We need an arm set for vacuum wafer robots: the passive arms only, with two blade mounts facing opposite ways, so that one side fetches a wafer and the other delivers. Small specialist toolmakers buy these through our dealers, whose technicians fit them in the field with hand tools. It has to go on one way only and be levelled in place. Plan on 200 sets a year at about 4,000 euros each to make. We're a precision machine shop with no money for dies or moulds, and one fitter builds each set.

It carries wafers up to 300 mm, 1 kg payload a side. The wafer centre must get at least 950 mm out from the axis, and with both wafers drawn in it must turn inside a 1,250 mm chamber. Headroom is 105 mm above the outer shaft's seat. A full swap takes 10 s at most. With 1 kg on, the wafer centre may sag 5 mm at full reach. Without blades, aim for 5 kg and a folded size of 800 × 260 mm. It lives in high vacuum at up to 120 °C.

The drive is fixed: two coaxial shafts from below, 9 N m each, plus lift. The outer one has a 39.5 mm pilot bore, a seat 53 mm across, four M4 bolts on a 46.5 mm circle and two 5 mm pins 120 degrees apart on the same circle. The inner one ends 37 mm higher, is 31 mm across and has four M4 on a 21 mm circle with two 4 mm pins 90 degrees apart. Customers' blades have a flat 2 mm tang with four M3 holes in a row at 30 mm pitch, and put the wafer centre 275.5 mm beyond that row.

**Design reasoning**

**What the loads ask for**

Heights below are given with the set lying drive face up; in service it is the other way up. The payload is 10 N at the wafer centre, 350 mm beyond the wrist pivots. At full reach that is 10.5 N m at the hub and 10 × 0.69 / 2 = 3.5 N m at each elbow. Strength is easy at these loads. Sag, trapped gas and wear particles decide most of the design.

**Two shafts, two wafers**

Two separate folding arms with belts inside would need one shaft each to extend and a third to turn them. The drive has two. So I use a frog-leg linkage: two upper arms, one on each shaft, with a pair of forearms going forward and another pair going back. Turning the shafts together swings the set; turning them against each other sends one wrist out while the other stays over the hub.

The upper arms are 370 mm between centres, which with 52 mm elbow eyes folds to 2 × 370 + 52 = 792 mm, just inside the 800 mm. The forearms are 347.2 mm, and a wrist's pivots are 53 mm apart. With the arms in line, the pivots lie 50.6 mm from the axis. With each arm 15° from the line of travel they reach 357.4 + 340.2 = 697.6 mm, so the wafer centre reaches 1,048 mm. Rubber pads on four wings stop the arms there.

**Keeping the stack low**

Forearms on two plain levels would add 11 mm, which takes the stack to 101.5 of the 105 mm, and would put the wafers 14 mm apart in height. Instead all four forearms lie in one layer and only their elbow ends are cranked, one down and one up, to share a post. The eyes are 12 mm thick with 1 mm between them. Front and rear forearms come closest with the arms in line, at the cranks, 114.7 mm from the elbow. They stand 16.74° apart there, and 114.7 × sin 16.74° = 33 mm leaves 1 mm between beams 32 mm wide.

The hub is nested too. The left arm's 17.5 mm ring lies 1 mm from the right arm's ring, and a 34.5 mm boss passes through the right ring's 35.5 mm bore to meet the inner shaft. A turned disc, 24 mm thick, joins the right ring to the outer shaft. Its 39.5 mm pilot and 53 mm seat, the boss's 31 mm recess 37 mm lower, and all bolt circles and pins match the drive's.

Solid, the disc would weigh 0.21 kg more. So it has a groove 18 mm deep between its seat and its screws.

**Open lattice beams**

The arms are 6061-T6, milled from plate. A closed box would be stiffer, but it needs a second skin and a joining step, and it shuts in gas. The cost aim and the vacuum both favour pockets open on one side. The upper arm is 40 × 40 mm with pockets 36 mm deep, and the forearm 32 × 13 mm with pockets 10.5 mm deep. Counting only floor and side walls, a forearm has a second moment of about 1,590 mm⁴, so 3.5 N m gives 3,500 × 9.5 / 1,590 = 21 MPa, against a yield of about 240 MPa. The price of the open lattice is sag. The forearms' elbow ends, where the moment is greatest, stay solid.

**Elbows and wrist pivots**

A single thin bearing would rock under the overhung blade. Each pivot has a preloaded pair. At the elbow these are 25.4 × 34.925 × 4.763 mm angular-contact bearings, back to back. Their 30° contact lines spread the support to 4.8 + 30.2 × tan 30° = 22 mm in a pair 9.5 mm wide. Payload alone loads each with 3.5 / 0.022 = 160 N. The wrists take 25 × 32 × 4 mm pairs.

The outer rings sit 0.02 mm tight in aluminium. A 100 K rise opens the elbow seat by about 0.05 mm, so the fit alone can't hold a hot ring. A screwed lid therefore nips the rings by 0.05 mm, on a shim chosen to the measured pair. On the inside, a clamp with one M4 screw draws the inner rings against the post's shoulder. Posts are turned stainless with ground seats.

**Keeping the blade square**

Two pivots alone let a wrist twist, so its two forearms must turn equally and oppositely. Gear teeth would do it, but 0.05 mm of backlash at a 26.5 mm radius lets the wrist turn by half that angle, about 0.3 mm at the wafer, and teeth shed particles. I use two crossed steel bands a wrist, one for each direction, on drums 52 mm across.

The bands are 0.05 mm thick. Bending round the drum gives 193,000 × 0.05 / 52 = 186 MPa, reversed as the band passes from one drum to the other. At 0.1 mm it would be 370 MPa, which leaves little margin for a long life. Each band ends on a small lever tab, so one screw sets its tension. One tab of each wrist is pulled through a spring, which holds the bands at about 30 N cold and 37 N at 120 °C.

**Levelling in the field**

The blade is squeezed between a clamp plate and the front strip of a tongue. Four M3 screws at 30 mm pitch take the customers' tangs, 74.5 mm beyond the pivots, so the wafer lies at 74.5 + 275.5 = 350 mm. The strip hangs on a 1.2 mm web. A set screw pushes the clamp's rear apex and another screw locks it, which pitches the blade 8 mrad each way, or 2.3 mm at the wafer. The cross bar moves 0.75 mm each way on its two M5 screws, for height and roll. No loose shims are needed.

**What the drive has to do**

A half turn in 1.6 s takes 4.9 rad/s². Two payloads at 0.401 m are 0.32 kg m². The set itself, at most 0.4 m out, is under 5.5 × 0.4² = 0.88 kg m². Together they need at most 5.9 N m, against 18 N m from both shafts. Midway, though, the wafers are thrown outward at 3.93² × 0.401 = 6.2 m/s², so the turn must be slower if the customers' blades can't hold them.

In extension the wrist moves at most about 0.66 m per radian of both arms, so 9 N m on each shaft gives at least 2 × 9 / 0.66 = 27.3 N at the wrist. Moving some 3 kg through 0.64 m in 1.5 s takes about 3.4 N on average.

**Making 200 sets**

Everything of ours is made from plate, bar, strip, wire or cord, so there are no dies. One wing fits all four places. Band plates and shims are laser-cut stainless. The bands are laser-cut 301 spring strip with polished edges. Bearings, screws, pins and washers are bought. Hollows are vented, and screws in blind holes are drilled through. There are no cables, hoses or sensors in the arms.

**Building and servicing**

Each wrist is built with its two forearms: posts, bearings, lids, tabs, bands, then the blade mount. The rear half is laid over the front half, eye on eye with a spacer between, and each elbow post goes through. The left upper arm is then bolted to its post with four M4 screws, and the right one follows over the boss.

On the robot, all shaft bolts are driven from the open side. The outer shaft's bolts pass through holes in the left ring with the arms in line. The uneven pins allow one position only.

**Check against the brief**

- Payload, 1 kg a side: to be tested. Stresses in the arms are low, but the bearing ratings are still to be confirmed with the supplier.
- Reach, 950 mm: met, 1,048 mm at the stops and 1,038 mm at 3° before them.
- Chamber, 1,250 mm: met. The wafer's edge sweeps 51 + 350 + 150 = 551 mm, or 1,102 mm across.
- Headroom, 105 mm: met, 90.5 mm, or 91.3 mm with the bar at its limit.
- Swap in 10 s: planned at 7.2 s without the drive's lift strokes, to be tested on the drive once the blades' grip has set the speed of the turn.
- Sag, 5 mm: to be tested. I estimate 3 mm from the payload and 1 mm from the set's own weight, and under 0.5 mm more from the groove in the hub disc. Pitch and height adjustment together recover about 3 mm.
- Mass, 5 kg: missed, at an estimated 5.47 kg, with the hub disc already hollowed. Deeper or wider pockets would save mass and cost stiffness. So before release the other 0.47 kg must come first out of the left arm's ring, which is still solid, and only the rest out of the beams; how much each can give has to be worked out against the 5 mm of sag. The model doesn't have this saving yet.
- Folded size, 800 × 260 mm: met, 792 mm long and 2 × (50.6 + 79) = 259 mm wide. The width sets the forearms' length: at 347.8 mm, only 0.6 mm more, the set would be 267 mm wide. Just 0.06 mm too much uses up the 0.8 mm to spare, so the pivot distances need tolerances to suit.
- 120 °C and high vacuum: materials chosen for both; outgassing and hot running to be tested.
- One-way fitting: met, by the uneven pins.
- Levelling in place: met within 2.3 mm of pitch at the wafer and 0.75 mm of height, each way. That is less than the full estimated sag at full reach.
- 4,000 euros: not costed; machining times and bought parts must be priced before release. Plate machining without tooling, the common wing and the single-skin beams serve it.
- 200 a year with one fitter: suited to small batches; assembly time to be tested.

The bands are the parts most exposed to fatigue, and a hard stop in a swing may put an estimated 170 N in one. That is 170 / (5.5 × 0.05) = 618 MPa on top of 186 MPa in bending, so the strip's temper and fatigue life have to be settled before any set is sold. Static drive torque puts 9 / 0.19 = 47 N on the pads, but a stop at speed is untested, and its energy has still to be calculated against the 0.8 mm they stand proud.

design.py (build123d, millimetres) builds the pieces and their assembly, and ends with product, the parts list, where each made piece names the folder of its shop programs. Its other words: bodies: what moves as one, the first standing still; joins: how the copies of a body hold; joints: a tree, each at 0 in the pose drawn; stops: copies that meet at the end of a range; loops: pins that close a linkage; couples: gears, screws, belts and cables; order: each copy with the way it comes from, and how far; show: about six seconds of the product at work; stands: false if it is held, hung or bolted down; mounted: what a wall, door or bench holds; spins: how it spins; bends: pressed aside as the other moves; part_of: the larger machine; carries: the load of its use; yearly: how many are made in a year; spec: the ratings, loads, sizes and flows of such a product; tools: tool points with their payload. Part 1 of 2:

FILE: design.py
"""Frog-leg vacuum wafer arm set with two opposed wrists, off its drive and lying drive face up."""
from math import acos, cos, degrees, radians, sin, tan

from build123d import *


# Linkage
UPPER_ARM, FOREARM, PIVOT_SPACING = 370, 347.2, 53
STOP_ANGLE = 15  # between an upper arm and the line of travel when the wing pads meet
LEAN = 0.45
RUNNING_GAP, LEAD_IN, EDGE = 1, 0.5, 0.3
PILOT_PLAY, JOURNAL_PLAY, DOWEL_GRIP = 0.04, 0.01, 0.02
REAM_STOCK, REAM_RUNOUT = 0.2, 0.5
VENT_D, SCREW_VENT = 3, 0.25  # no room stays shut in vacuum; a vented screw's bore is in thread diameters

# Screws, by thread: pitch, tap drill, clearance hole, cap head and its key, button head, key of the low heads
PITCH = {2.5: 0.45, 3: 0.5, 4: 0.7, 5: 0.8}
TAP_DRILL = {2.5: 2.05, 3: 2.5, 4: 3.3, 5: 4.2}
CLEAR = {2.5: 2.7, 3: 3.4, 4: 4.5, 5: 5.5}
CAP_HEAD = {3: (5.5, 2.5), 4: (7, 3), 5: (8.5, 4)}
BUTTON_HEAD = {2.5: (4.7, 1.4), 3: (5.7, 1.65)}
LOW_KEY = {2.5: 1.5, 3: 2, 4: 2.5}
SINK = 2.24  # an ISO 10642 head, in thread diameters
WASHER_D, WASHER_BORE, WASHER_T = 10, 5.3, 1  # ISO 7089 M5
LOCK_WASHER_D, LOCK_WASHER_BORE, LOCK_WASHER_T, LOCK_WASHER_SPLIT = 9.2, 5.1, 1.2, 0.5  # DIN 127 M5

# Hub
HUB_D, HUB_BORE, DISC_T = 120, 35.5, 24
LIP_D, LIP_H, CONTACT_D, CONTACT_H = 39.5, 2, 53, 0.5  # pilot and seat for the drive's outer shaft
SHAFT_CIRCLE, SHAFT_BOLT_D, SHAFT_BOLT_ANGLES = 46.5, 5, (30, 150, 210, 330)  # for the drive's ISO 4762 M4 bolts
SHAFT_DOWEL_D, SHAFT_DOWEL_ANGLE = 5, 300  # H7, for the drive's two ISO 2338 pins of 5 m6
SHAFT_SLOT_L, SHAFT_SLOT_ANGLE = 5.8, 180  # the second pin stands in a radial slot
SHAFT_DOWEL_DEPTH, SHAFT_BOLT_SEAT_D, SHAFT_BOLT_SEAT_DEPTH = 8, 8.5, 6  # seats for M4 heads on ISO 7092 washers
DISC_CIRCLE, DISC_SCREW_ANGLES, DISC_SEAT_D = 109, range(35, 360, 60), 9
DISC_SEAT_DEPTH = 18
DISC_DOWEL_X, DISC_DOWEL_D = 55.5, 3
DISC_DOWEL_L = 12
TONGUE_D, TONGUE_BORE, TONGUE_H, GROOVE_BORE, GROOVE_DEPTH = 98, 90, 2, 58, 15  # the disc's pilot in the hollowed ring
DISC_GROOVE_D, DISC_GROOVE_BORE, DISC_GROOVE_DEPTH = 96, 60, 18  # lightens the disc between its seat and its screws
DRAIN_D, DRAIN_CIRCLE, DRAIN_ANGLES = 5, 78, (60, 180, 300)  # open that hollow to the gap between the rings
BOSS_D, BOSS_PILOT_D, BOSS_PILOT_DEPTH = 34.5, 31, 1  # seat for the drive's inner shaft
SHAFT_STEP = 37  # from the outer shaft's face to the inner shaft's
INNER_CIRCLE, INNER_BOLT_ANGLES, INNER_SEAT_D, INNER_SEAT_DEPTH = 21, range(45, 360, 90), 8, 12
INNER_DOWEL_D, INNER_DOWEL_ANGLES = 4, (0, 90)  # ISO 2338 pins, uneven so that the shaft goes on one way only
ACCESS_ANGLES = range(30, 360, 60)

# Upper arms; a lattice is (pitch, side of a diamond, corner radius, rib, reach of the triangles from the middle)
BEAM_W, BEAM_H, LEFT_RING_H, ROOT_R = 40, 40, 17.5, 15
NOSE_X, NOSE_R, NOSE_BLEND_R = 58, 4.5, 20
BEAM_LATTICE, BEAM_FIRST, BEAM_CELLS = (43.5, 27, 5.5, 1.9, 17.8), 99.5, 6
BEAM_POCKET_DEPTH, FLOOR_R = 36, 1
BEAM_DIAMONDS = [BEAM_FIRST + k * BEAM_LATTICE[0] for k in range(BEAM_CELLS)]
BEAM_TRIANGLES = [x + BEAM_LATTICE[0] / 2 for x in BEAM_DIAMONDS]
WING_CELL, WING_CELL_DEPTH = BEAM_TRIANGLES[1], 17  # these triangles stop above the wings' screws
BEAM_ROWS = [(BEAM_DIAMONDS, [x for x in BEAM_TRIANGLES if x != WING_CELL], BEAM_POCKET_DEPTH), ([], [WING_CELL], WING_CELL_DEPTH)]
ELBOW_POCKET_D, ELBOW_WEB = 32, 6
FIXTURE_D, FIXTURE_DEPTH = 5, 6  # holes in the smooth faces, for the alignment fixture's pins
LEFT_FIXTURE, RIGHT_FIXTURE = (67, 106, 150), (150,)

# Wings
WING_X, WING_Z, WING_W, WING_T, WING_R = 184, 18, 38, 13, 2.5
WING_SCREWS, WING_SEAT_D = (-10, 10), 10
WING_GRIP, WING_THREAD = 12.5, 18
PAD_D, PAD_L, PAD_PROUD = 4, 38, 0.8
PAD_GROOVE_W, PAD_GROOVE_ANGLE, PAD_GROOVE_DEPTH = 6, 60, 2.7  # a dovetail, which squeezes the cord between its floor and lips

# Forearms, from the wrist pivot and the smooth face of the drum
FORE_W, FORE_T, DRUM_D = 32, 13, 52
FORE_LATTICE, FORE_FIRST, FORE_CELLS, FORE_POCKET_DEPTH = (32.4, 21, 4, 2, 14), 53.5, 5, 10.5
FORE_DIAMONDS = [FORE_FIRST + k * FORE_LATTICE[0] for k in range(FORE_CELLS)]
FORE_TRIANGLES = [FORE_FIRST + (k - 0.5) * FORE_LATTICE[0] for k in range(FORE_CELLS + 1)]
CRANK_FROM, CRANK_R, CRANK_DIAMOND = 216, 3, 232.5
EYE_D, EYE_T, EYE_BLEND_R = 52, 12, 12  # the elbow end bears the greatest moment and is solid
FRONT_EYE = -9  # underside of the eye that is cranked down
REAR_EYE = FRONT_EYE + EYE_T + RUNNING_GAP
PIN_HOLE, PIN_HOLE_D, PIN_HOLE_DEPTH = (26.5, -4.4), 1.8, 4
CORNER_R = 1.6  # inside corners of the drum's steps

# Band coupling; an angle is that of a flat's normal, and a length runs along the flat from where it leaves the drum
ANCHOR_ANGLE, ANCHOR_FLAT, ANCHOR_STEP, ANCHOR_RUNOUT = 67, 19.2, 1.3, 36
ANCHOR_L, BAND_CLAMP_L, ANCHOR_T, ANCHOR_AT, BAND_END = 12, 7.6, 1.2, 15, 2.5
HEEL_ANGLE, HEEL_FLAT, HEEL_NOTCH, HEEL_R = -76, 11, 2.5, 1.1
HEEL_STEP, FLARE_ROOT, FLARE_RUNOUT = (17.8, -19.4), (17.8, -17.4), 31
TAB_ANGLE, TAB_NOSE, TAB_PIN_AT, TAB_H = -82, 10, 18.3, 5.6
TAB_IN, TAB_OUT, TAB_KNEE, TAB_TAIL, TAB_SCREW_X = -18.3, -21.1, 22.3, 31.6, 27.8
TAB_HEEL, TAB_HEEL_L, TAB_LAP, TAB_RAKE = 1.3, 3.5, 3.8, 0.4
TAB_RELIEF, TAB_SLOT_X, TAB_SLOT_L, TAB_SLOT_W = 4.5, 28, 4, 3.2  # room for the tab to rock both ways
BAND_W, UPPER_BAND, LOWER_BAND = 5.5, 9.7, 3.3
BAND_T = 0.05  # bends 186 MPa each way round the drums, on 135 MPa of tension at most
PEG_D, PEG_L, PEG_AHEAD, PEG_PLAY = 1.5, 4, 3.1, 0.02  # a peg ahead of each screw fixes the band's length
ANCHOR_THREAD, ANCHOR_DRILLED, TAB_THREAD, TAB_DRILLED = 4.5, 5.2, 7, 8.5
SPRING_D, SPRING_WIRE, SPRING_L = 4.3, 0.45, 4
SPRING_FREE, SPRING_COILS = 7.2, 3.5  # 30 N in the bands, 37 N at 120 C; it follows 0.6 of band

# Pivots; a bearing is (bore, outside, width, wall of a ring, ball), and each pivot has a preloaded pair
WRIST_BEARING = (25, 32, 4, 1.2, 2)  # 6705
ELBOW_BEARING = (25.4, 34.925, 4.763, 1.8, 2.38)  # thin section AA, 1 x 1 3/8 x 3/16 inch
SEAT_GRIP = 0.02  # N6 seats: the forearm is warmed to take its bearings
PAIR_DRAW = 0.6  # a post ends so far short for each pair on it, since a matched pair is up to 0.5 under its width
# A lid's shim is chosen to the measured pair, so that the lid nips the outer rings before it seats; drawn for the widest pair
SHIM_T, SHIM_PLAY, LID_NIP = 0.5, 0.4, 0.05
WRIST_LIP, ELBOW_LIP, SPACER_GAP = 1, 1.5, 0.5
CAP_D, CAP_T, CAP_PLAY, CAP_CIRCLE, CAP_SCREW_ANGLES = 48, 4, 0.4, 42, range(-14, 346, 60)
CAP_SEAT_W, CAP_SEAT_DEPTH = 6.8, 2.8
CAP_ROOM = 2
COVER_D, COVER_T, COVER_CIRCLE, COVER_SCREW_ANGLES = 48, 2, 41, range(30, 360, 60)
CLAMP_FLANGE, CLAMP_SPIGOT, CLAMP_VENT_X, POST_WALL, POST_RECESS = 1.5, 2.5, 7.5, 2, 3
WRIST_POST_SEAT, WRIST_POST_CIRCLE, WRIST_POST_ANGLES = 1.5, 14, (90, 210, 330)
WRIST_POST_GRIP, WRIST_POST_SEAT_D = 4.5, 6
FLANGE_D, FLANGE_H, FLANGE_CIRCLE, FLANGE_ANGLES = 30, 10, 20, range(45, 360, 90)  # elbow post
POST_THREAD, POST_DRILLED = 8, 10.5

# Wrists, from the line of the pivots; the blade points to -y
PLATE_W, PLATE_T, TONGUE_T, PLATE_BACK, PLATE_FRONT = 107, 8, 5, 27, -79
EAR_BACK_R, EAR_FRONT_R = 4, 3
FLEX_Y, FLEX_W, FLEX_WEB = -59.5, 2.5, 1.2  # the blade is pitched about this web, 8 mrad each way
BAR_L, BAR_BACK, BAR_FRONT, BAR_H = 133, -27, -43, 13.5
RIB_T, RIB_H, RIB_R = 1.5, 19, 3
RELIEF_W, RELIEF_Y, RELIEF_R, RELIEF_EDGE_R, TANG_ANGLE = 46, -36.5, 4, 1, 30
BAR_HOLE_Y, BAR_HOLE_D, TONGUE_HOLE_Y, TONGUE_HOLE_D = -32.3, 2, -39.5, 3
BAR_SCREW_X, BAR_SCREW_Z = 61, 6.5
LUG_X, LUG_BACK, LUG_FRONT, LUG_H, LUG_R = 30, -29, -38, 10.5, 3.5  # the plate's lugs, which lie in rebates of the bar
BAR_SHIFT = 0.75  # the bar moves so far each way on its screws, to set a blade's roll and height
PITCH_SCREW_Y, PITCH_SCREW_L, CLAMP_RELIEF = -44.5, 6, 1  # lifts the wafer by up to 2.3 against the arm's droop
CLAMP_W, CLAMP_T, CLAMP_APEX_W, CLAMP_APEX_Y = 108.5, 6.5, 29, -41
CLAMP_PITCH, CLAMP_ROW_Y, CLAMP_FIFTH_Y = 30, -74.5, -51.5
CLAMP_SCREWS = [((k - 1.5) * CLAMP_PITCH, CLAMP_ROW_Y) for k in range(4)] + [(0, CLAMP_FIFTH_Y)]
WAFER_Y = -350  # centre of a 300 mm wafer on the user's blade
PIVOTS = [(PIVOT_SPACING / 2, 0), (-PIVOT_SPACING / 2, 0)]

# Sizes that follow
FORE_Z = PLATE_T + RUNNING_GAP
BEAM_Z = FORE_Z + REAR_EYE + EYE_T + RUNNING_GAP
RIGHT_RING_Z = LEFT_RING_H + RUNNING_GAP
BOSS_TOP = BEAM_H + DISC_T + CONTACT_H - SHAFT_STEP + BOSS_PILOT_DEPTH
WRIST_PAIR, ELBOW_PAIR = 2 * WRIST_BEARING[2], 2 * ELBOW_BEARING[2]
LID_GAP = SHIM_T + LID_NIP
WRIST_SHOULDER = WRIST_POST_SEAT + RUNNING_GAP + WRIST_LIP
WRIST_POST_H = WRIST_SHOULDER + WRIST_PAIR - PAIR_DRAW
COVER_PILOT, COVER_PILOT_D = ELBOW_LIP + ELBOW_PAIR + COVER_T - EYE_T, ELBOW_BEARING[1] + PILOT_PLAY / 2
SPACER_L, SPACER_BORE = REAR_EYE - FRONT_EYE - ELBOW_PAIR, ELBOW_BEARING[0] + 0.1
ELBOW_JOURNAL = 2 * (ELBOW_PAIR - PAIR_DRAW) + SPACER_L
ELBOW_POST_OUT = ELBOW_JOURNAL + COVER_T - COVER_PILOT + RUNNING_GAP
ELBOW_POST_H = ELBOW_POST_OUT + FLANGE_H
PEG_DEPTH = PEG_L - ANCHOR_T
ELBOW_POCKET_DEPTH = BEAM_H - FLANGE_H - ELBOW_WEB
WING_REACH = WING_X * tan(radians(STOP_ANGLE)) - PAD_PROUD / cos(radians(STOP_ANGLE)) - BEAM_W / 2
SPLAY = degrees(acos((UPPER_ARM * cos(radians(LEAN)) - PIVOT_SPACING / 2) / FOREARM))  # forearm to cross bar
BAND_CROSSING = degrees(acos((DRUM_D + BAND_T) / PIVOT_SPACING))
RIGHT, LEFT = 1, -1
ON_BASE = (Align.CENTER, Align.CENTER, Align.MIN)
BELOW = (Align.CENTER, Align.CENTER, Align.MAX)


def on_circle(d, angles, hand=RIGHT):
    return [(d / 2 * cos(radians(a)), hand * d / 2 * sin(radians(a))) for a in angles]


def on_flat(angle, along, lift=0):
    """A point of the tangent that leaves a drum at that angle and runs toward the elbow."""
    a, r, way = radians(angle), DRUM_D / 2 + lift, 1 if angle > 0 else -1
    return r * cos(a) + way * along * sin(a), r * sin(a) - way * along * cos(a)


def flank(point, angle, z, hand=RIGHT):
    """A plane on an upright face: its normal points outward at that angle, and its x axis toward +x."""
    a, way = radians(angle), 1 if angle > 0 else -1
    return Plane((point[0], hand * point[1], z), (way * sin(a), -way * hand * cos(a), 0), (cos(a), hand * sin(a), 0))


def band_levels(hand):
    """Heights of a forearm's anchor and of its tension tab."""
    return (UPPER_BAND, LOWER_BAND)[::hand]


def anchor_plane(hand, lift=0, ahead=0):
    return flank(on_flat(ANCHOR_ANGLE, ANCHOR_AT - ahead, lift), ANCHOR_ANGLE, band_levels(hand)[0], hand)


def tab_plane(lift=0, ahead=0):
    return flank(on_flat(TAB_ANGLE, TAB_PIN_AT - ahead, lift), TAB_ANGLE, 0)


def tension_plane(hand, y):
    return flank((TAB_SCREW_X, y), -90, band_levels(hand)[1], hand)


def wing_screw_planes():
    return [flank((WING_X + x, BEAM_W / 2), 90, WING_Z, side) for side in (1, -1) for x in WING_SCREWS]


def underside(x=0, y=0, z=0):
    return Plane((x, y, z), (1, 0, 0), (0, 0, -1))


def bearing_seat(bearing):
    return bearing[1] - SEAT_GRIP


def inner_shoulder(bearing):
    return bearing[0] + 2 * bearing[3]


def outer_shoulder(bearing):
    return round(bearing[1] - 2 * bearing[3] + 0.4, 1)


def spacer_d():
    return outer_shoulder(ELBOW_BEARING) - 2 * SPACER_GAP


def post_recess(bearing):
    return bearing[0] - 2 * POST_WALL


def clamp_spigot(bearing):
    return post_recess(bearing) - 2 * PILOT_PLAY


def rounded(corners):
    """A polygon through (x, y) and (x, y, radius) corners."""
    points = [c[:2] for c in corners]
    turning = sum(a[0] * b[1] - b[0] * a[1] for a, b in zip(points, points[1:] + points[:1]))
    with BuildSketch() as polygon:
        Polygon(*(points if turning > 0 else points[::-1]), align=None)
        for x, y, r in (c for c in corners if len(c) == 3):
            fillet(polygon.vertices().sort_by_distance((x, y, 0))[0], r)
    return polygon.sketch


def blind_hole(d, depth):
    Cylinder(d / 2, depth, align=BELOW, mode=Mode.SUBTRACT)


def tapped_hole(d, thread, drilled):
    Hole(d / 2, 1)
    blind_hole(d, thread)
    blind_hole(TAP_DRILL[d], drilled)


def reamed_hole(d, depth):
    blind_hole(d, depth)
    blind_hole(d - REAM_STOCK, depth + REAM_RUNOUT)


def rims(part, *wanted):
    """The round edges of each (diameter, height)."""
    circles = [e for e in part.edges().filter_by(GeomType.CIRCLE) if e.is_closed]
    return [e for e in circles for d, z in wanted if abs(2 * e.radius - d) < 1e-3 and abs(e.arc_center.Z - z) < 1e-3]


def diamond(lattice):
    _, side, r, _, _ = lattice
    with BuildSketch() as cell:
        RectangleRounded(side, side, r, rotation=45)
    return cell.sketch


def triangle(lattice, side):
    """The pocket that the crossed ribs leave between two diamonds, on that side of the link."""
    pitch, square, r, rib, reach = lattice
    apex = (square / 2 + rib) / sin(radians(45)) - pitch / 2
    return rounded([(0, side * apex, r), (reach - apex, side * reach, r), (apex - reach, side * reach, r)])


def pocket(outline, depth):
    with BuildPart() as room:
        extrude(outline, depth, dir=(0, 0, -1))
        fillet(room.edges().group_by(Axis.Z)[0], FLOOR_R)
    return room.part


def lattice_pockets(lattice, diamonds, triangles, top, depth):
    cells = [(x, diamond(lattice)) for x in diamonds] + [(x, triangle(lattice, side)) for x in triangles for side in (1, -1)]
    add([pocket(Pos(x, 0, top) * outline, depth) for x, outline in cells], mode=Mode.SUBTRACT)


def shaft_slot():
    with BuildSketch() as outline:
        with PolarLocations(SHAFT_CIRCLE / 2, 1, SHAFT_SLOT_ANGLE):
            SlotOverall(SHAFT_SLOT_L, SHAFT_DOWEL_D)
    return outline.sketch


def shaft_pins():
    return on_circle(SHAFT_CIRCLE, (SHAFT_DOWEL_ANGLE, SHAFT_SLOT_ANGLE))


def make_hub_disc():
    """Adapter between the drive's outer shaft and the right arm's ring."""
    tongue = TONGUE_D - PILOT_PLAY
    with BuildPart() as disc:
        Cylinder(HUB_D / 2, DISC_T, align=ON_BASE)
        Cylinder(CONTACT_D / 2, DISC_T + CONTACT_H, align=ON_BASE)
        Cylinder(LIP_D / 2, DISC_T + LIP_H, align=ON_BASE)
        with BuildSketch():
            Circle(tongue / 2)
            Circle(TONGUE_BORE / 2, mode=Mode.SUBTRACT)
        extrude(amount=-TONGUE_H)
        Hole(HUB_BORE / 2)
        chamfer(rims(disc, (HUB_D, 0), (HUB_D, DISC_T), (LIP_D, DISC_T + LIP_H), (HUB_BORE, DISC_T + LIP_H)), EDGE)
        chamfer(rims(disc, (tongue, -TONGUE_H), (HUB_BORE, 0)), LEAD_IN)
        with BuildSketch(Plane.XY.offset(DISC_T)):
            Circle(DISC_GROOVE_D / 2)
            Circle(DISC_GROOVE_BORE / 2, mode=Mode.SUBTRACT)
        extrude(amount=-DISC_GROOVE_DEPTH, mode=Mode.SUBTRACT)
        with Locations((0, 0, DISC_T)):
            with Locations(on_circle(DISC_CIRCLE, DISC_SCREW_ANGLES)):
                CounterBoreHole(CLEAR[5] / 2, DISC_SEAT_D / 2, DISC_SEAT_DEPTH)
            with Locations(on_circle(SHAFT_CIRCLE, SHAFT_BOLT_ANGLES)):
                Hole(SHAFT_BOLT_D / 2)
            with Locations((0, 0, CONTACT_H)), Locations(shaft_pins()[0]):
                reamed_hole(SHAFT_DOWEL_D, SHAFT_DOWEL_DEPTH)
            with Locations(shaft_pins()):
                Hole(VENT_D / 2)
            with Locations((DISC_DOWEL_X, 0)):
                Hole(DISC_DOWEL_D / 2)
        extrude(Plane.XY.offset(DISC_T + CONTACT_H) * shaft_slot(), -SHAFT_DOWEL_DEPTH, mode=Mode.SUBTRACT)
        chamfer(rims(disc, (DISC_SEAT_D, DISC_T), (SHAFT_DOWEL_D, DISC_T + CONTACT_H)), EDGE)
    return disc.part


def ring_outline():
    """An upper arm at the level of its own ring."""
    with BuildSketch() as outline:
        Circle(HUB_D / 2)
        with Locations((UPPER_ARM / 2, 0)):
            SlotCenterToCenter(UPPER_ARM, BEAM_W)
        fillet(outline.vertices().filter_by_position(Axis.X, 0, HUB_D / 2), ROOT_R)
    return outline.sketch


def nose_outline():
    """An upper arm at the level of the other's ring: pointed, so that the arms close to their stop."""
    shoulder = NOSE_X + BEAM_W / 2 / tan(radians(2 * STOP_ANGLE))
    beam = rounded([(NOSE_X, 0, NOSE_R), (shoulder, -BEAM_W / 2, NOSE_BLEND_R), (UPPER_ARM, -BEAM_W / 2),
                    (UPPER_ARM, BEAM_W / 2), (shoulder, BEAM_W / 2, NOSE_BLEND_R)])
    with BuildSketch() as outline:
        add(beam)
        with Locations((UPPER_ARM, 0)):
            Circle(BEAM_W / 2)
    return outline.sketch


def upper_arm(ring_from, ring_to, fixture):
    """What both upper arms share: ring, lattice beam, seat of the elbow post, threads for the wings and holes for the fixture."""
    with BuildPart() as arm:
        extrude(nose_outline(), BEAM_H)
        extrude(Plane.XY.offset(ring_from) * ring_outline(), ring_to - ring_from)
        with Locations((UPPER_ARM, 0)):
            Cylinder(FLANGE_D / 2, FLANGE_H, align=ON_BASE, mode=Mode.SUBTRACT)
        chamfer(rims(arm, (FLANGE_D, 0)), LEAD_IN)
        with Locations((UPPER_ARM, 0, BEAM_H)):
            blind_hole(ELBOW_POCKET_D, ELBOW_POCKET_DEPTH)
            with Locations(on_circle(FLANGE_CIRCLE, FLANGE_ANGLES)):
                Hole(CLEAR[4] / 2)
        for diamonds, triangles, depth in BEAM_ROWS:
            lattice_pockets(BEAM_LATTICE, diamonds, triangles, BEAM_H, depth)
        with Locations(wing_screw_planes()):
            Hole(5 / 2, WING_THREAD)
        with Locations([underside(x) for x in fixture]):
            reamed_hole(FIXTURE_D, FIXTURE_DEPTH)
    return arm.part


def make_right_upper_arm():
    blank = upper_arm(RIGHT_RING_Z, BEAM_H, RIGHT_FIXTURE)
    with BuildPart() as arm:
        add(blank)
        Hole(HUB_BORE / 2)
        with BuildSketch(Plane.XY.offset(BEAM_H)):
            Circle(TONGUE_D / 2)
            Circle(GROOVE_BORE / 2, mode=Mode.SUBTRACT)
        extrude(amount=-GROOVE_DEPTH, mode=Mode.SUBTRACT)
        chamfer(rims(arm, (TONGUE_D, BEAM_H), (HUB_BORE, BEAM_H), (HUB_BORE, RIGHT_RING_Z)), LEAD_IN)
        with Locations(on_circle(DISC_CIRCLE, DISC_SCREW_ANGLES)):
            Hole(5 / 2)
        with Locations((DISC_DOWEL_X, 0)):
            Hole((DISC_DOWEL_D - DOWEL_GRIP) / 2)
        with Locations(on_circle(DRAIN_CIRCLE, DRAIN_ANGLES)):
            Hole(DRAIN_D / 2)
        with Locations(shaft_pins()):
            Hole(VENT_D / 2)
        with Locations(underside(z=RIGHT_RING_Z)):
            with Locations(on_circle(SHAFT_CIRCLE, SHAFT_BOLT_ANGLES)):
                CounterBoreHole(SHAFT_BOLT_D / 2, SHAFT_BOLT_SEAT_D / 2, SHAFT_BOLT_SEAT_DEPTH)
    return arm.part


def make_left_upper_arm():
    blank = upper_arm(0, LEFT_RING_H, LEFT_FIXTURE)
    with BuildPart() as arm:
        add(blank)
        Cylinder(BOSS_D / 2, BOSS_TOP, align=ON_BASE)
        with Locations((0, 0, BOSS_TOP)):
            blind_hole(BOSS_PILOT_D, BOSS_PILOT_DEPTH)
        chamfer(rims(arm, (BOSS_D, BOSS_TOP), (BOSS_PILOT_D, BOSS_TOP)), EDGE)
        with Locations(on_circle(INNER_CIRCLE, INNER_DOWEL_ANGLES)):
            Hole(INNER_DOWEL_D / 2)
        with Locations(on_circle(SHAFT_CIRCLE, ACCESS_ANGLES)):  # the outer shaft's bolts go in through these
            Hole(SHAFT_BOLT_SEAT_D / 2)
        with Locations(underside()):
            with Locations(on_circle(INNER_CIRCLE, INNER_BOLT_ANGLES)):
                CounterBoreHole(CLEAR[4] / 2, INNER_SEAT_D / 2, INNER_SEAT_DEPTH)
    return arm.part


def wing_outline():
    rise = WING_W / 2 * tan(radians(STOP_ANGLE))
    return rounded([(-WING_W / 2, 0), (WING_W / 2, 0), (WING_W / 2, WING_REACH + rise, WING_R), (-WING_W / 2, WING_REACH - rise, WING_R)])


def wing_tip():
    return flank((0, WING_REACH), 90 + STOP_ANGLE, 0)


def make_wing():
    """Stop block: its pad lies on a radius of the hub, so it meets the other arm's pad along its whole length."""
    tip = wing_tip()
    with BuildPart() as wing:
        extrude(wing_outline(), WING_T / 2, both=True)
        with BuildSketch(Plane(tip.origin, tip.y_dir, tip.x_dir)):
            Trapezoid(PAD_GROOVE_W, PAD_GROOVE_DEPTH, PAD_GROOVE_ANGLE, align=(Align.CENTER, Align.MAX))
        extrude(amount=WING_W, both=True, mode=Mode.SUBTRACT)
        with Locations([flank((x, WING_GRIP), 90, 0) for x in WING_SCREWS]):
            Hole(CLEAR[5] / 2)
            Cylinder(WING_SEAT_D / 2, WING_REACH, align=ON_BASE, mode=Mode.SUBTRACT)
    return wing.part


def make_wing_pad():
    with BuildPart() as pad:
        with BuildSketch(Plane.YZ):
            Circle(PAD_D / 2)
        extrude(amount=PAD_L / 2, both=True)
    return pad.part


def forearm_outline(hand):
    """Drum with the anchor's flat and the tab's heel step, beam, and elbow eye."""
    half = FORE_W / 2
    corners = [(0, 0), on_flat(HEEL_ANGLE, 0), (*on_flat(HEEL_ANGLE, HEEL_FLAT), HEEL_R),
               (*on_flat(HEEL_ANGLE, HEEL_FLAT, -HEEL_NOTCH), CORNER_R), HEEL_STEP, (*FLARE_ROOT, CORNER_R),
               (FLARE_RUNOUT, -half, EYE_BLEND_R), (FOREARM, -half), (FOREARM, half), (ANCHOR_RUNOUT, half, EYE_BLEND_R),
               on_flat(ANCHOR_ANGLE, ANCHOR_FLAT + ANCHOR_STEP / 2, ANCHOR_STEP),
               (*on_flat(ANCHOR_ANGLE, ANCHOR_FLAT), CORNER_R), on_flat(ANCHOR_ANGLE, 0)]
    beam = rounded([(c[0], hand * c[1], *c[2:]) for c in corners])
    mouth = rounded([(0, 0), *on_circle(2 * DRUM_D, (HEEL_ANGLE, 0, ANCHOR_ANGLE), hand)])
    with BuildSketch() as outline:
        Circle(DRUM_D / 2)
        add(mouth, mode=Mode.SUBTRACT)
        add(beam)
        with Locations((FOREARM, 0)):
            Circle(EYE_D / 2)
        fillet(outline.vertices().filter_by_position(Axis.X, FOREARM - EYE_D / 2, FOREARM - 1), EYE_BLEND_R)
    return outline.sketch


def drum_level(hand):
    """What lies at the drum's height; it ends round, to clear the other forearm."""
    whole = forearm_outline(hand)
    with BuildSketch() as outline:
        add(whole)
        with Locations((CRANK_DIAMOND, 0)):
            Rectangle(FOREARM, DRUM_D, align=(Align.MIN, Align.CENTER), mode=Mode.SUBTRACT)
            Circle(FORE_W / 2)
    return outline.sketch


def eye_level(hand):
    whole = forearm_outline(hand)
    with BuildSketch() as outline:
        add(whole)
        with Locations((CRANK_FROM, 0)):
            Rectangle(FOREARM, DRUM_D, align=(Align.MIN, Align.CENTER), mode=Mode.INTERSECT)
        fillet(outline.vertices().group_by(Axis.X)[0], CRANK_R)
    return outline.sketch


def forearm(hand, eye):
    """A lattice link whose elbow end is cranked to the height eye, so that two share one elbow post."""
    eye_top = eye + EYE_T
    with BuildPart() as arm:
        extrude(drum_level(hand), FORE_T)
        extrude(Plane.XY.offset(eye) * eye_level(hand), EYE_T)
        for x, top, lid, lid_t, bearing, seat in ((0, FORE_T, CAP_D, CAP_T, WRIST_BEARING, WRIST_LIP),
                                                  (FOREARM, eye_top, COVER_D, COVER_T, ELBOW_BEARING, eye + ELBOW_LIP)):
            with Locations((x, 0, top)):
                blind_hole(lid + CAP_PLAY, lid_t + LID_GAP)
                CounterBoreHole(outer_shoulder(bearing) / 2, bearing_seat(bearing) / 2, top - seat)
            chamfer(rims(arm, (bearing_seat(bearing), top - lid_t - LID_GAP)), EDGE)
        with Locations(on_circle(CAP_CIRCLE, CAP_SCREW_ANGLES, hand)):
            Hole(3 / 2)
        with Locations((FOREARM, 0)), Locations(on_circle(COVER_CIRCLE, COVER_SCREW_ANGLES)):
            Hole(2.5 / 2)
        with Locations((PIN_HOLE[0], hand * PIN_HOLE[1], FORE_T)):
            blind_hole(PIN_HOLE_D, PIN_HOLE_DEPTH)
        with Locations(anchor_plane(hand)):
            tapped_hole(2.5, ANCHOR_THREAD, ANCHOR_DRILLED)
        with Locations(anchor_plane(hand, ahead=PEG_AHEAD)):
            blind_hole(PEG_D - DOWEL_GRIP, PEG_DEPTH + REAM_RUNOUT)
        with Locations(tension_plane(hand, -FORE_W / 2)):
            tapped_hole(3, TAB_THREAD, TAB_DRILLED)
        lattice_pockets(FORE_LATTICE, FORE_DIAMONDS, FORE_TRIANGLES, FORE_T, FORE_POCKET_DEPTH)
        if eye_top < FORE_T:
            lattice_pockets(FORE_LATTICE, [CRANK_DIAMOND], [], FORE_T, FORE_T - eye_top)
    return arm.part


def make_front_right_forearm():
    return forearm(RIGHT, FRONT_EYE)


def make_front_left_forearm():
    return forearm(LEFT, FRONT_EYE)


def make_rear_right_forearm():
    """The rear wrist is the front one turned half round, so its hands change sides."""
    return forearm(LEFT, REAR_EYE)


def make_rear_left_forearm():
    return forearm(RIGHT, REAR_EYE)


def make_elbow_post():
    journal, flange = ELBOW_BEARING[0] - JOURNAL_PLAY, FLANGE_D - PILOT_PLAY
    recess = post_recess(ELBOW_BEARING)
    with BuildPart() as post:
        Cylinder(journal / 2, ELBOW_JOURNAL, align=ON_BASE)
        with Locations((0, 0, ELBOW_POST_H)):
            Cylinder(flange / 2, ELBOW_POST_H - ELBOW_JOURNAL, align=BELOW)
            with Locations(on_circle(FLANGE_CIRCLE, FLANGE_ANGLES)):
                tapped_hole(4, POST_THREAD, POST_DRILLED)
        with Locations(underside()):
            blind_hole(recess, POST_RECESS)
            tapped_hole(4, POST_RECESS + POST_THREAD, POST_RECESS + POST_DRILLED)
        chamfer(rims(post, (journal, 0), (flange, ELBOW_POST_H), (flange, ELBOW_JOURNAL)), LEAD_IN)
        chamfer(rims(post, (recess, 0)), EDGE)
    return post.part


def make_wrist_post():
    journal, foot = WRIST_BEARING[0] - JOURNAL_PLAY, inner_shoulder(WRIST_BEARING) - PILOT_PLAY
    recess = post_recess(WRIST_BEARING)
    with BuildPart() as post:
        Cylinder(foot / 2, WRIST_SHOULDER, align=ON_BASE)
        Cylinder(journal / 2, WRIST_POST_H, align=ON_BASE)
        with Locations((0, 0, WRIST_POST_H)):
            CounterBoreHole(4 / 2, recess / 2, POST_RECESS)
            with Locations(on_circle(WRIST_POST_CIRCLE, WRIST_POST_ANGLES)):
                CounterBoreHole(CLEAR[3] / 2, WRIST_POST_SEAT_D / 2, WRIST_POST_H - WRIST_POST_GRIP)
        chamfer(rims(post, (journal, WRIST_POST_H)), LEAD_IN)
        chamfer(rims(post, (foot, 0), (recess, WRIST_POST_H)), EDGE)
    return post.part


def race_clamp(bearing):
    """Draws a post's inner rings against its shoulder with 1.5 kN, which closes the pairs' preload; z = 0 bears on the ring."""
    spigot = clamp_spigot(bearing)
    with BuildPart() as clamp:
        Cylinder(inner_shoulder(bearing) / 2, CLAMP_FLANGE, align=ON_BASE)
        Cylinder(spigot / 2, CLAMP_SPIGOT, align=BELOW)
        chamfer(rims(clamp, (spigot, -CLAMP_SPIGOT)), EDGE)
        with Locations((0, 0, CLAMP_FLANGE)):
            CounterSinkHole(CLEAR[4] / 2, SINK * 4 / 2, counter_sink_angle=90)
        with Locations((CLAMP_VENT_X, 0)):
            Hole(VENT_D / 2)
    return clamp.part


def make_elbow_race_clamp():
    return race_clamp(ELBOW_BEARING)


def make_wrist_race_clamp():
    return race_clamp(WRIST_BEARING)


def ring(outside, bore, height):
    with BuildPart() as tube:
        Cylinder(outside / 2, height, align=ON_BASE)
        Hole(bore / 2)
    return tube.part


def make_elbow_spacer():
    """Parts the two pairs on a post; its rim centres one eye over the other until the post is in."""
    return ring(spacer_d(), SPACER_BORE, SPACER_L)


def make_elbow_cover():
    with BuildPart() as cover:
        Cylinder(COVER_D / 2, COVER_T, align=ON_BASE)
        Cylinder(COVER_PILOT_D / 2, COVER_PILOT, align=ON_BASE, mode=Mode.SUBTRACT)
        Hole(outer_shoulder(ELBOW_BEARING) / 2)
        chamfer(rims(cover, (COVER_D, 0), (COVER_PILOT_D, 0)), EDGE)
        with Locations((0, 0, COVER_T)), Locations(on_circle(COVER_CIRCLE, COVER_SCREW_ANGLES)):
            CounterSinkHole(CLEAR[2.5] / 2, SINK * 2.5 / 2, counter_sink_angle=90)
    return cover.part


def make_wrist_cap():
    """Closes a drum and clamps its outer rings; the screw heads lie in seats that are open to the rim."""
    with BuildPart() as cap:
        Cylinder(CAP_D / 2, CAP_T, align=ON_BASE)
        Cylinder(outer_shoulder(WRIST_BEARING) / 2, CAP_ROOM, align=ON_BASE, mode=Mode.SUBTRACT)
        chamfer(rims(cap, (CAP_D, 0), (CAP_D, CAP_T)), EDGE)
        with BuildSketch(Plane.XY.offset(CAP_T)):
            with PolarLocations((CAP_CIRCLE + CAP_SEAT_W) / 2, len(CAP_SCREW_ANGLES), CAP_SCREW_ANGLES[0]):
                SlotCenterToCenter(CAP_SEAT_W, CAP_SEAT_W)
        extrude(amount=-CAP_SEAT_DEPTH, mode=Mode.SUBTRACT)
        with Locations(on_circle(CAP_CIRCLE, CAP_SCREW_ANGLES)):
            Hole(CLEAR[3] / 2)
    return cap.part


def symmetric(side):
    """The outline whose right half has these corners."""
    return rounded(side + [(-c[0], *c[1:]) for c in reversed(side)])


def bar_screw_planes(y):
    return [flank((side * BAR_SCREW_X, y), -90, BAR_SCREW_Z) for side in (1, -1)]


def plate_outline():
    return symmetric([(LUG_X, BAR_BACK + BAR_SHIFT, LUG_R), (LUG_X, LUG_FRONT, LUG_R), (BAR_L / 2, LUG_FRONT), (BAR_L / 2, BAR_BACK),
                      (PLATE_W / 2, BAR_BACK, EAR_BACK_R), (PLATE_W / 2, PLATE_BACK, PLATE_BACK)])


def make_wrist_plate():
    """Carries both pivots, and two lugs against which the cross bar is screwed."""
    with BuildPart() as plate:
        extrude(plate_outline(), LUG_H)
        with Locations((0, LUG_BACK, PLATE_T)):
            Box(2 * BAR_L, BAR_L, LUG_H, align=(Align.CENTER, Align.MIN, Align.MIN), mode=Mode.SUBTRACT)
        with Locations((0, 0, PLATE_T)), Locations(PIVOTS):
            blind_hole(inner_shoulder(WRIST_BEARING), WRIST_POST_SEAT)
            with Locations(on_circle(WRIST_POST_CIRCLE, WRIST_POST_ANGLES)):
                Hole(3 / 2)
        chamfer(rims(plate, (inner_shoulder(WRIST_BEARING), PLATE_T)), EDGE)
        with Locations(bar_screw_planes(LUG_FRONT)):
            Hole(5 / 2)
    return plate.part


def bar_outline():
    return symmetric([(PLATE_W / 2, PLATE_FRONT), (PLATE_W / 2, BAR_FRONT, EAR_FRONT_R), (BAR_L / 2, BAR_FRONT), (BAR_L / 2, BAR_BACK)])


def tongue_room():
    """What is cut down to the tongue: all before the bar, and a relief round the clamp's apex."""
    inner = RELIEF_W / 2 - (RELIEF_Y - BAR_FRONT) / tan(radians(TANG_ANGLE))
    return symmetric([(inner, RELIEF_Y, RELIEF_R), (RELIEF_W / 2, BAR_FRONT, RELIEF_EDGE_R), (BAR_SCREW_X, BAR_FRONT), (BAR_SCREW_X, 2 * PLATE_FRONT)])


def bar_foot():
    """What the rebates for the plate's lugs leave of the bar's underside."""
    return symmetric([(BAR_L / 2, PLATE_FRONT), (BAR_L / 2, LUG_FRONT), (LUG_X - BAR_SHIFT, LUG_FRONT, LUG_R), (LUG_X - BAR_SHIFT, BAR_BACK, LUG_R)])


def make_cross_bar():
    """The blade's mount: a ribbed bar with a tongue, whose front strip hangs on a thin web."""
    section = rounded([(PLATE_FRONT, 0), (BAR_BACK, 0), (BAR_BACK, RIB_H), (BAR_BACK - RIB_T, RIB_H),
                       (BAR_BACK - RIB_T, BAR_H, RIB_R), (PLATE_FRONT, BAR_H)])
    foot = bar_foot()
    with BuildPart() as bar:
        extrude(Plane.YZ * section, BAR_L / 2, both=True)
        extrude(bar_outline(), RIB_H, mode=Mode.INTERSECT)
        add(pocket(Pos(0, 0, BAR_H) * tongue_room(), BAR_H - TONGUE_T), mode=Mode.SUBTRACT)
        with BuildSketch():
            Rectangle(BAR_L, -2 * PLATE_FRONT)
            add(foot, mode=Mode.SUBTRACT)
        extrude(amount=LUG_H + BAR_SHIFT, mode=Mode.SUBTRACT)
        with BuildSketch(Plane.YZ):
            with Locations((FLEX_Y, TONGUE_T)):
                SlotOverall(2 * (TONGUE_T - FLEX_WEB), FLEX_W, rotation=90)
        extrude(amount=BAR_L / 2, both=True, mode=Mode.SUBTRACT)
        with Locations(bar_screw_planes(BAR_FRONT)):
            Hole(5 / 2 + BAR_SHIFT)
        with Locations([underside(x, y) for x, y in CLAMP_SCREWS]):
            CounterSinkHole(CLEAR[3] / 2, SINK * 3 / 2, counter_sink_angle=90)
        for y, d in ((BAR_HOLE_Y, BAR_HOLE_D), (TONGUE_HOLE_Y, TONGUE_HOLE_D), (PITCH_SCREW_Y, 4)):
            with Locations((0, y)):
                Hole(d / 2)
    return bar.part


def clamp_outline():
    shoulder = CLAMP_APEX_Y - (CLAMP_W - CLAMP_APEX_W) / 2 * tan(radians(TANG_ANGLE))
    return symmetric([(CLAMP_W / 2, PLATE_FRONT), (CLAMP_W / 2, shoulder, RELIEF_R), (CLAMP_APEX_W / 2, CLAMP_APEX_Y, RELIEF_R)])


def make_blade_clamp():
    """Nut plate that squeezes a blade's tang against the tongue's front strip. Its apex stands clear and is the lever
    that pitches the blade: the pitch screw pushes it, and the fifth screw draws it onto that screw's tip."""
    with BuildPart() as clamp:
        extrude(clamp_outline(), CLAMP_T)
        with Locations((0, FLEX_Y - FLEX_W / 2)):
            Box(BAR_L, BAR_L, CLAMP_RELIEF, align=(Align.CENTER, Align.MIN, Align.MIN), mode=Mode.SUBTRACT)
        with Locations(CLAMP_SCREWS):
            Hole(3 / 2)
        chamfer(clamp.edges().group_by(Axis.Z)[-1], EDGE)
    return clamp.part


def tab_outline():
    back, relief = on_flat(TAB_ANGLE, TAB_PIN_AT + BAND_END), radians(TAB_RELIEF)
    seat, nose = (on_flat(HEEL_ANGLE, HEEL_FLAT - lap, HEEL_R / cos(relief) - HEEL_R + (lap - HEEL_R) * tan(relief)) for lap in (0, TAB_LAP))
    return rounded([on_flat(TAB_ANGLE, TAB_NOSE), back, (back[0] + TAB_RAKE / 2, TAB_OUT, HEEL_R),
                    (TAB_TAIL - 2 * TAB_RAKE, TAB_OUT, HEEL_R), (TAB_TAIL + TAB_RAKE, TAB_IN, HEEL_R), (TAB_KNEE, TAB_IN, HEEL_R),
                    (*on_flat(HEEL_ANGLE, HEEL_FLAT + TAB_HEEL_L, -TAB_HEEL), HEEL_R), on_flat(HEEL_ANGLE, HEEL_FLAT, -TAB_HEEL),
                    (*seat, HEEL_R), nose])


def make_tension_tab():
    """A lever that rocks on the corner of the drum's step: drawing its tail in pulls the band on its back."""
    with BuildPart() as tab:
        extrude(tab_outline(), TAB_H / 2, both=True)
        with BuildSketch(flank((TAB_SLOT_X, TAB_OUT), -90, 0)):
            SlotOverall(TAB_SLOT_L, TAB_SLOT_W)
        extrude(amount=-TAB_H, mode=Mode.SUBTRACT)
        with Locations(tab_plane()):
            Hole(2.5 / 2, TAB_H)
        with Locations(tab_plane(ahead=PEG_AHEAD)):
            Hole((PEG_D - DOWEL_GRIP) / 2, TAB_H)
    return tab.part


def on_drum(hand, point):
    """A point of a forearm, seen from its wrist."""
    turned = Vector(point).rotate(Axis.Z, SPLAY)
    return hand * (PIVOT_SPACING / 2 + turned.X), turned.Y


def band_ends(ahead=0):
    return [flank(on_drum(RIGHT, on_flat(ANCHOR_ANGLE, ANCHOR_AT - ahead)), ANCHOR_ANGLE + SPLAY, 0),
            flank(on_drum(LEFT, on_flat(TAB_ANGLE, TAB_PIN_AT - ahead)), 180 - TAB_ANGLE - SPLAY, 0)]


def make_band():
    """From the right forearm's anchor behind its drum, across between the drums, and round the left one to its tab."""
    def face(lift):
        other = BAND_T - lift
        return [on_drum(RIGHT, on_flat(ANCHOR_ANGLE, ANCHOR_AT + BAND_END, lift)),
                *(on_drum(RIGHT, on_flat(a, 0, lift)) for a in (ANCHOR_ANGLE, 120, 180 - BAND_CROSSING - SPLAY)),
                *(on_drum(LEFT, on_flat(a, 0, other)) for a in (BAND_CROSSING - SPLAY - 180, -120, TAB_ANGLE)),
                on_drum(LEFT, on_flat(TAB_ANGLE, TAB_PIN_AT + BAND_END, other))]

    near, far = face(0), face(BAND_T)
    with BuildPart() as band:
        with BuildSketch():
            with BuildLine():
                for points in (near, far):
                    Line(points[0:2])
                    ThreePointArc(points[1:4])
                    Line(points[3:5])
                    ThreePointArc(points[4:7])
                    Line(points[6:8])
                Line(near[0], far[0])
                Line(near[-1], far[-1])
            make_face()
        extrude(amount=BAND_W / 2, both=True)
        with Locations(band_ends()):
            Hole(CLEAR[2.5] / 2, 1)
        with Locations(band_ends(PEG_AHEAD)):
            Hole((PEG_D + PEG_PLAY) / 2, 1)
    return band.part


def band_plate_outline(length):
    with BuildSketch() as outline:
        with Locations((BAND_END - length / 2, 0)):
            RectangleRounded(length, BAND_W, 1)
    return outline.sketch


def band_plate(length):
    """Squeezes a band's end, which then holds 300 N by friction; the peg keeps the plate from turning with its screw."""
    with BuildPart() as plate:
        extrude(band_plate_outline(length), ANCHOR_T)
        Hole(CLEAR[2.5] / 2)
        with Locations((-PEG_AHEAD, 0)):
            Hole((PEG_D + PEG_PLAY) / 2)
    return plate.part


def make_band_anchor():
    return band_plate(ANCHOR_L)


def make_band_clamp():
    return band_plate(BAND_CLAMP_L)


def make_tension_spring():
    return ring(SPRING_D, SPRING_D - 2 * SPRING_WIRE, SPRING_L)


def lid_shim(outside, bearing, screws, size):
    with BuildPart() as shim:
        Cylinder(outside / 2, SHIM_T, align=ON_BASE)
        Hole((bearing[1] + SHIM_PLAY) / 2)
        with Locations(screws):
            Hole(CLEAR[size] / 2)
    return shim.part


def make_elbow_shim():
    return lid_shim(COVER_D, ELBOW_BEARING, on_circle(COVER_CIRCLE, COVER_SCREW_ANGLES), 2.5)


def make_wrist_shim():
    return lid_shim(CAP_D, WRIST_BEARING, on_circle(CAP_CIRCLE, CAP_SCREW_ANGLES), 3)


def make_inner_ring(bearing):
    bore, outside, width, wall, ball = bearing
    section = rounded([(bore / 2, 0, 0.2), (bore / 2 + wall, 0), (bore / 2 + wall, width), (bore / 2, width, 0.2)])
    with BuildPart() as race:
        revolve(Plane.XZ * section, Axis.Z)
        with Locations((0, 0, width / 2)):
            Torus((bore + outside) / 4, ball / 2 + 0.05, mode=Mode.SUBTRACT)
    return race.part


def make_outer_ring(bearing):
    bore, outside, width, wall, ball = bearing
    section = rounded([(outside / 2 - wall, 0), (outside / 2, 0, 0.2), (outside / 2, width, 0.2), (outside / 2 - wall, width)])
    with BuildPart() as race:
        revolve(Plane.XZ * section, Axis.Z)
        with Locations((0, 0, width / 2)):
            Torus((bore + outside) / 4, ball / 2)
    return race.part


def screw(d, length, head, key, vented=False):
    """A socket screw; head is its half section from the shank to the rim of its top face."""
    top, tip = head[-1][1], 0.1 * d
    section = rounded([(0, -length), (d / 2 - tip, -length), (d / 2, tip - length), *head, (0, top)])
    with BuildPart() as body:
        revolve(Plane.XZ * section, Axis.Z)
        with BuildSketch(Plane.XY.offset(top)):
            RegularPolygon(key / 2, 6, major_radius=False)
        extrude(amount=-0.6 * key, mode=Mode.SUBTRACT)
        if vented:
            Hole(SCREW_VENT * d / 2)
    return body.part


def make_cap_screw(d, length, vented=False):
    across, key = CAP_HEAD[d]
    return screw(d, length, [(d / 2, 0), (across / 2, 0), (across / 2, d, 0.1 * d)], key, vented)


def make_sunk_screw(d, length, vented=False):
    return screw(d, length, [(d / 2, (1 - SINK) * d / 2), (SINK * d / 2, 0)], LOW_KEY[d], vented)


def make_button_screw(d, length, vented=False):
    across, height = BUTTON_HEAD[d]
    return screw(d, length, [(d / 2, 0), (across / 2, 0), (across / 2, height, 0.9 * height)], LOW_KEY[d], vented)


def make_set_screw(d, length):
    return screw(d, length, [(d / 2, 0)], d / 2)


def make_lock_washer():
    with BuildPart() as washer:
        Cylinder(LOCK_WASHER_D / 2, LOCK_WASHER_T, align=ON_BASE)
        Hole(LOCK_WASHER_BORE / 2)
        Box(LOCK_WASHER_D, LOCK_WASHER_SPLIT, LOCK_WASHER_T, align=(Align.MIN, Align.CENTER, Align.MIN), mode=Mode.SUBTRACT)
    return washer.part


def make_dowel(d, length):
    with BuildPart() as dowel:
        Cylinder(d / 2, length, align=ON_BASE)
        chamfer(dowel.edges().filter_by(GeomType.CIRCLE), 0.1 * d)
    return dowel.part


def make_band_peg():
    blank = make_dowel(PEG_D, PEG_L)
    with BuildPart() as peg:
        add(blank)
        Hole(SCREW_VENT * PEG_D / 2)
    return peg.part

# Where the links lie: right and left upper arm, front and rear wrist, and the forearms in the order of FOREARMS
FLIP = Rot(180, 0, 0)
ARMS = [Pos(0, 0, BEAM_Z) * Rot(0, 0, angle) for angle in (-LEAN, 180 + LEAN)]
ELBOWS = [arm * Pos(UPPER_ARM, 0, FORE_Z - BEAM_Z) for arm in ARMS]
WRISTS = [Pos(0, -UPPER_ARM * sin(radians(LEAN))) * Rot(0, 0, angle) * Pos(0, -FOREARM * sin(radians(SPLAY))) for angle in (0, 180)]
FOREARMS = ["front right", "front left", "rear left", "rear right"]
HANDS = [RIGHT, LEFT] * 2
DRUMS = [wrist * Pos(hand * PIVOT_SPACING / 2, 0, FORE_Z) * Rot(0, 0, 90 - hand * (90 - SPLAY)) for wrist in WRISTS for hand in (RIGHT, LEFT)]
EYES = [drum * Pos(FOREARM, 0, eye) for drum, eye in zip(DRUMS, (FRONT_EYE, FRONT_EYE, REAR_EYE, REAR_EYE))]
POSTS = [wrist * Pos(x, y, PLATE_T - WRIST_POST_SEAT) for wrist in WRISTS for x, y in PIVOTS]
WINGS = [arm * Pos(WING_X, 0, WING_Z) * Rot(angle, 0, 0) * Pos(0, BEAM_W / 2) for arm in ARMS for angle in (0, 180)]
PADS = [wing * wing_tip().location * Pos(0, 0, PAD_PROUD - PAD_D / 2) for wing in WINGS]
WING_BOLTS = [wing * flank((x, WING_GRIP), 90, 0).location for wing in WINGS for x in WING_SCREWS]
BAR_BOLTS = [wrist * plane.location for wrist in WRISTS for plane in bar_screw_planes(BAR_FRONT)]
ANCHORS = [drum * anchor_plane(hand, BAND_T).location for drum, hand in zip(DRUMS, HANDS)]
TABS = [drum * Pos(0, 0, band_levels(hand)[1]) * Rot(90 - 90 * hand, 0, 0) for drum, hand in zip(DRUMS, HANDS)]
TAB_PINS = [tab * tab_plane(BAND_T).location for tab in TABS]
PEGS = [end * Pos(-PEG_AHEAD, 0, -BAND_T - PEG_DEPTH) for ends in zip(ANCHORS, TAB_PINS) for end in ends]
TAB_TAILS = [drum * tension_plane(hand, TAB_OUT).location for drum, hand in zip(DRUMS, HANDS)]
WRIST_RACES = [drum * Pos(0, 0, WRIST_LIP + k * WRIST_BEARING[2]) for drum in DRUMS for k in (0, 1)]
ELBOW_RACES = [eye * Pos(0, 0, ELBOW_LIP + k * ELBOW_BEARING[2]) for eye in EYES for k in (0, 1)]

if __name__ == "__main__":
    wing, wing_pad, band, band_anchor = make_wing(), make_wing_pad(), make_band(), make_band_anchor()
    elbow_post, elbow_spacer, elbow_cover, elbow_clamp = make_elbow_post(), make_elbow_spacer(), make_elbow_cover(), make_elbow_race_clamp()
    wrist_plate, wrist_post, wrist_cap, wrist_clamp = make_wrist_plate(), make_wrist_post(), make_wrist_cap(), make_wrist_race_clamp()
    cross_bar, blade_clamp, tension_tab, tension_spring = make_cross_bar(), make_blade_clamp(), make_tension_tab(), make_tension_spring()
    elbow_inner, elbow_outer, elbow_shim = make_inner_ring(ELBOW_BEARING), make_outer_ring(ELBOW_BEARING), make_elbow_shim()
    wrist_inner, wrist_outer, wrist_shim = make_inner_ring(WRIST_BEARING), make_outer_ring(WRIST_BEARING), make_wrist_shim()
    band_clamp, band_peg, set_m4x6 = make_band_clamp(), make_band_peg(), make_set_screw(4, PITCH_SCREW_L)
    cap_m3x8, cap_m3x10, cap_m4x12 = make_cap_screw(3, 8), make_cap_screw(3, 10), make_cap_screw(4, 12, vented=True)
    cap_m5x16, cap_m5x20, sunk_m4x10 = make_cap_screw(5, 16), make_cap_screw(5, 20), make_sunk_screw(4, 10, vented=True)
    sunk_m25x8, sunk_m3x12 = make_sunk_screw(2.5, 8), make_sunk_screw(3, 12)
    button_m25x4, button_m25x5 = make_button_screw(2.5, 4), make_button_screw(2.5, 5, vented=True)
    button_m3x10, button_m3x14 = make_button_screw(3, 10, vented=True), make_button_screw(3, 14, vented=True)
    washer, lock_washer = ring(WASHER_D, WASHER_BORE, WASHER_T), make_lock_washer()
    disc = ARMS[0] * Pos(0, 0, BEAM_H)
    elbow_ends = [elbow * Pos(0, 0, FRONT_EYE + ELBOW_LIP) * FLIP for elbow in ELBOWS]
    wrist_ends = [post * Pos(0, 0, WRIST_POST_H + PAIR_DRAW) for post in POSTS]
    caps = [drum * Pos(0, 0, FORE_T - CAP_T) * Rot(0, 0, (hand - 1) * CAP_SCREW_ANGLES[0]) for drum, hand in zip(DRUMS, HANDS)]

    assembly = Compound(children=[
        disc * make_hub_disc(),  # Hub disc-1
        disc * Pos(DISC_DOWEL_X, 0, -DISC_DOWEL_L / 2) * make_dowel(DISC_DOWEL_D, DISC_DOWEL_L),  # Disc dowel-1
        *[disc * Pos(x, y, DISC_T - DISC_SEAT_DEPTH) * cap_m5x16 for x, y in on_circle(DISC_CIRCLE, DISC_SCREW_ANGLES)],  # Disc screw
        ARMS[0] * make_right_upper_arm(),  # Right upper arm-1
        ARMS[1] * make_left_upper_arm(),  # Left upper arm-1
        *[place * wing for place in WINGS],  # Wing
        *[place * cap_m5x20 for place in WING_BOLTS],  # Wing screw
        *[place * wing_pad for place in PADS],  # Wing pad
        DRUMS[0] * make_front_right_forearm(),  # Front right forearm-1
        DRUMS[1] * make_front_left_forearm(),  # Front left forearm-1
        DRUMS[2] * make_rear_left_forearm(),  # Rear left forearm-1
        DRUMS[3] * make_rear_right_forearm(),  # Rear right forearm-1
        *[arm * Pos(UPPER_ARM, 0, -ELBOW_POST_OUT) * elbow_post for arm in ARMS],  # Elbow post
        *[arm * Pos(UPPER_ARM + x, y, FLANGE_H + ELBOW_WEB) * cap_m4x12 for arm in ARMS for x, y in on_circle(FLANGE_CIRCLE, FLANGE_ANGLES)],  # Elbow post screw
        *[eye * Pos(0, 0, EYE_T - COVER_T - LID_GAP) * elbow_shim for eye in EYES],  # Elbow shim
        *[elbow * Pos(0, 0, FRONT_EYE + ELBOW_LIP + ELBOW_PAIR) * elbow_spacer for elbow in ELBOWS],  # Elbow spacer
        *[place * elbow_inner for place in ELBOW_RACES],  # Elbow inner ring
        *[place * elbow_outer for place in ELBOW_RACES],  # Elbow outer ring
        *[place * elbow_clamp for place in elbow_ends],  # Elbow race clamp
        *[place * Pos(0, 0, CLAMP_FLANGE) * sunk_m4x10 for place in elbow_ends],  # Elbow clamp screw
        *[eye * Pos(0, 0, EYE_T - COVER_T) * elbow_cover for eye in EYES],  # Elbow cover
        *[eye * Pos(x, y, EYE_T) * sunk_m25x8 for eye in EYES for x, y in on_circle(COVER_CIRCLE, COVER_SCREW_ANGLES)],  # Cover screw
        *[wrist * wrist_plate for wrist in WRISTS],  # Wrist plate
        *[post * wrist_post for post in POSTS],  # Wrist post
        *[post * Pos(x, y, WRIST_POST_GRIP) * cap_m3x10 for post in POSTS for x, y in on_circle(WRIST_POST_CIRCLE, WRIST_POST_ANGLES)],  # Wrist post screw
        *[cap * Pos(0, 0, -LID_GAP) * wrist_shim for cap in caps],  # Wrist shim
        *[place * wrist_inner for place in WRIST_RACES],  # Wrist inner ring
        *[place * wrist_outer for place in WRIST_RACES],  # Wrist outer ring
        *[place * wrist_clamp for place in wrist_ends],  # Wrist race clamp
        *[place * Pos(0, 0, CLAMP_FLANGE) * sunk_m4x10 for place in wrist_ends],  # Wrist clamp screw
        *[cap * wrist_cap for cap in caps],  # Wrist cap
        *[cap * Pos(x, y, CAP_T - CAP_SEAT_DEPTH) * cap_m3x8 for cap in caps for x, y in on_circle(CAP_CIRCLE, CAP_SCREW_ANGLES)],  # Cap screw
        *[wrist * Pos(0, 0, FORE_Z + z) * Rot(0, angle, 0) * band for wrist in WRISTS for z, angle in ((UPPER_BAND, 0), (LOWER_BAND, 180))],  # Band
        *[place * band_anchor for place in ANCHORS],  # Band anchor
        *[place * Pos(0, 0, ANCHOR_T) * button_m25x5 for place in ANCHORS],  # Anchor screw
        *[place * tension_tab for place in TABS],  # Tension tab
        *[place * band_peg for place in PEGS],  # Band peg
        *[place * band_clamp for place in TAB_PINS],  # Band clamp
        *[place * Pos(0, 0, ANCHOR_T) * button_m25x4 for place in TAB_PINS],  # Band screw
        *[place * button_m3x10 for place in TAB_TAILS[0::2]],  # Tab screw
        *[place * tension_spring for place in TAB_TAILS[1::2]],  # Tension spring
        *[place * Pos(0, 0, SPRING_L) * button_m3x14 for place in TAB_TAILS[1::2]],  # Spring screw
        *[wrist * cross_bar for wrist in WRISTS],  # Cross bar
        *[wrist * Pos(0, PITCH_SCREW_Y, TONGUE_T + CLAMP_RELIEF - PITCH_SCREW_L) * FLIP * set_m4x6 for wrist in WRISTS],  # Pitch screw
        *[place * washer for place in BAR_BOLTS],  # Bar washer
        *[place * Pos(0, 0, WASHER_T) * lock_washer for place in BAR_BOLTS],  # Bar lock washer
        *[place * Pos(0, 0, WASHER_T + LOCK_WASHER_T) * cap_m5x16 for place in BAR_BOLTS],  # Bar screw
        *[wrist * Pos(0, 0, TONGUE_T) * blade_clamp for wrist in WRISTS],  # Blade clamp
        *[wrist * Pos(x, y) * FLIP * sunk_m3x12 for wrist in WRISTS for x, y in CLAMP_SCREWS],  # Blade screw
    ])


UP, DOWN = [0, 0, 1], [0, 0, -1]


def copies(piece, k, each=1):
    """The copies of a piece at its place number k, counted from 0, where each place has so many."""
    return [f"{piece}-{k * each + n + 1}" for n in range(each)]


def outward(place):
    return list(Plane(place).z_dir)


def put(names, way=UP, travel=40):
    return {"put": names, "from": way, "travel": travel}


def put_behind_lug(names, place, travel):
    """Lowered between the drum and the wrist plate's lug, and then moved in along its axis."""
    return {"put": names, "path": [[travel * v for v in outward(place)], [0, 0, 30]]}
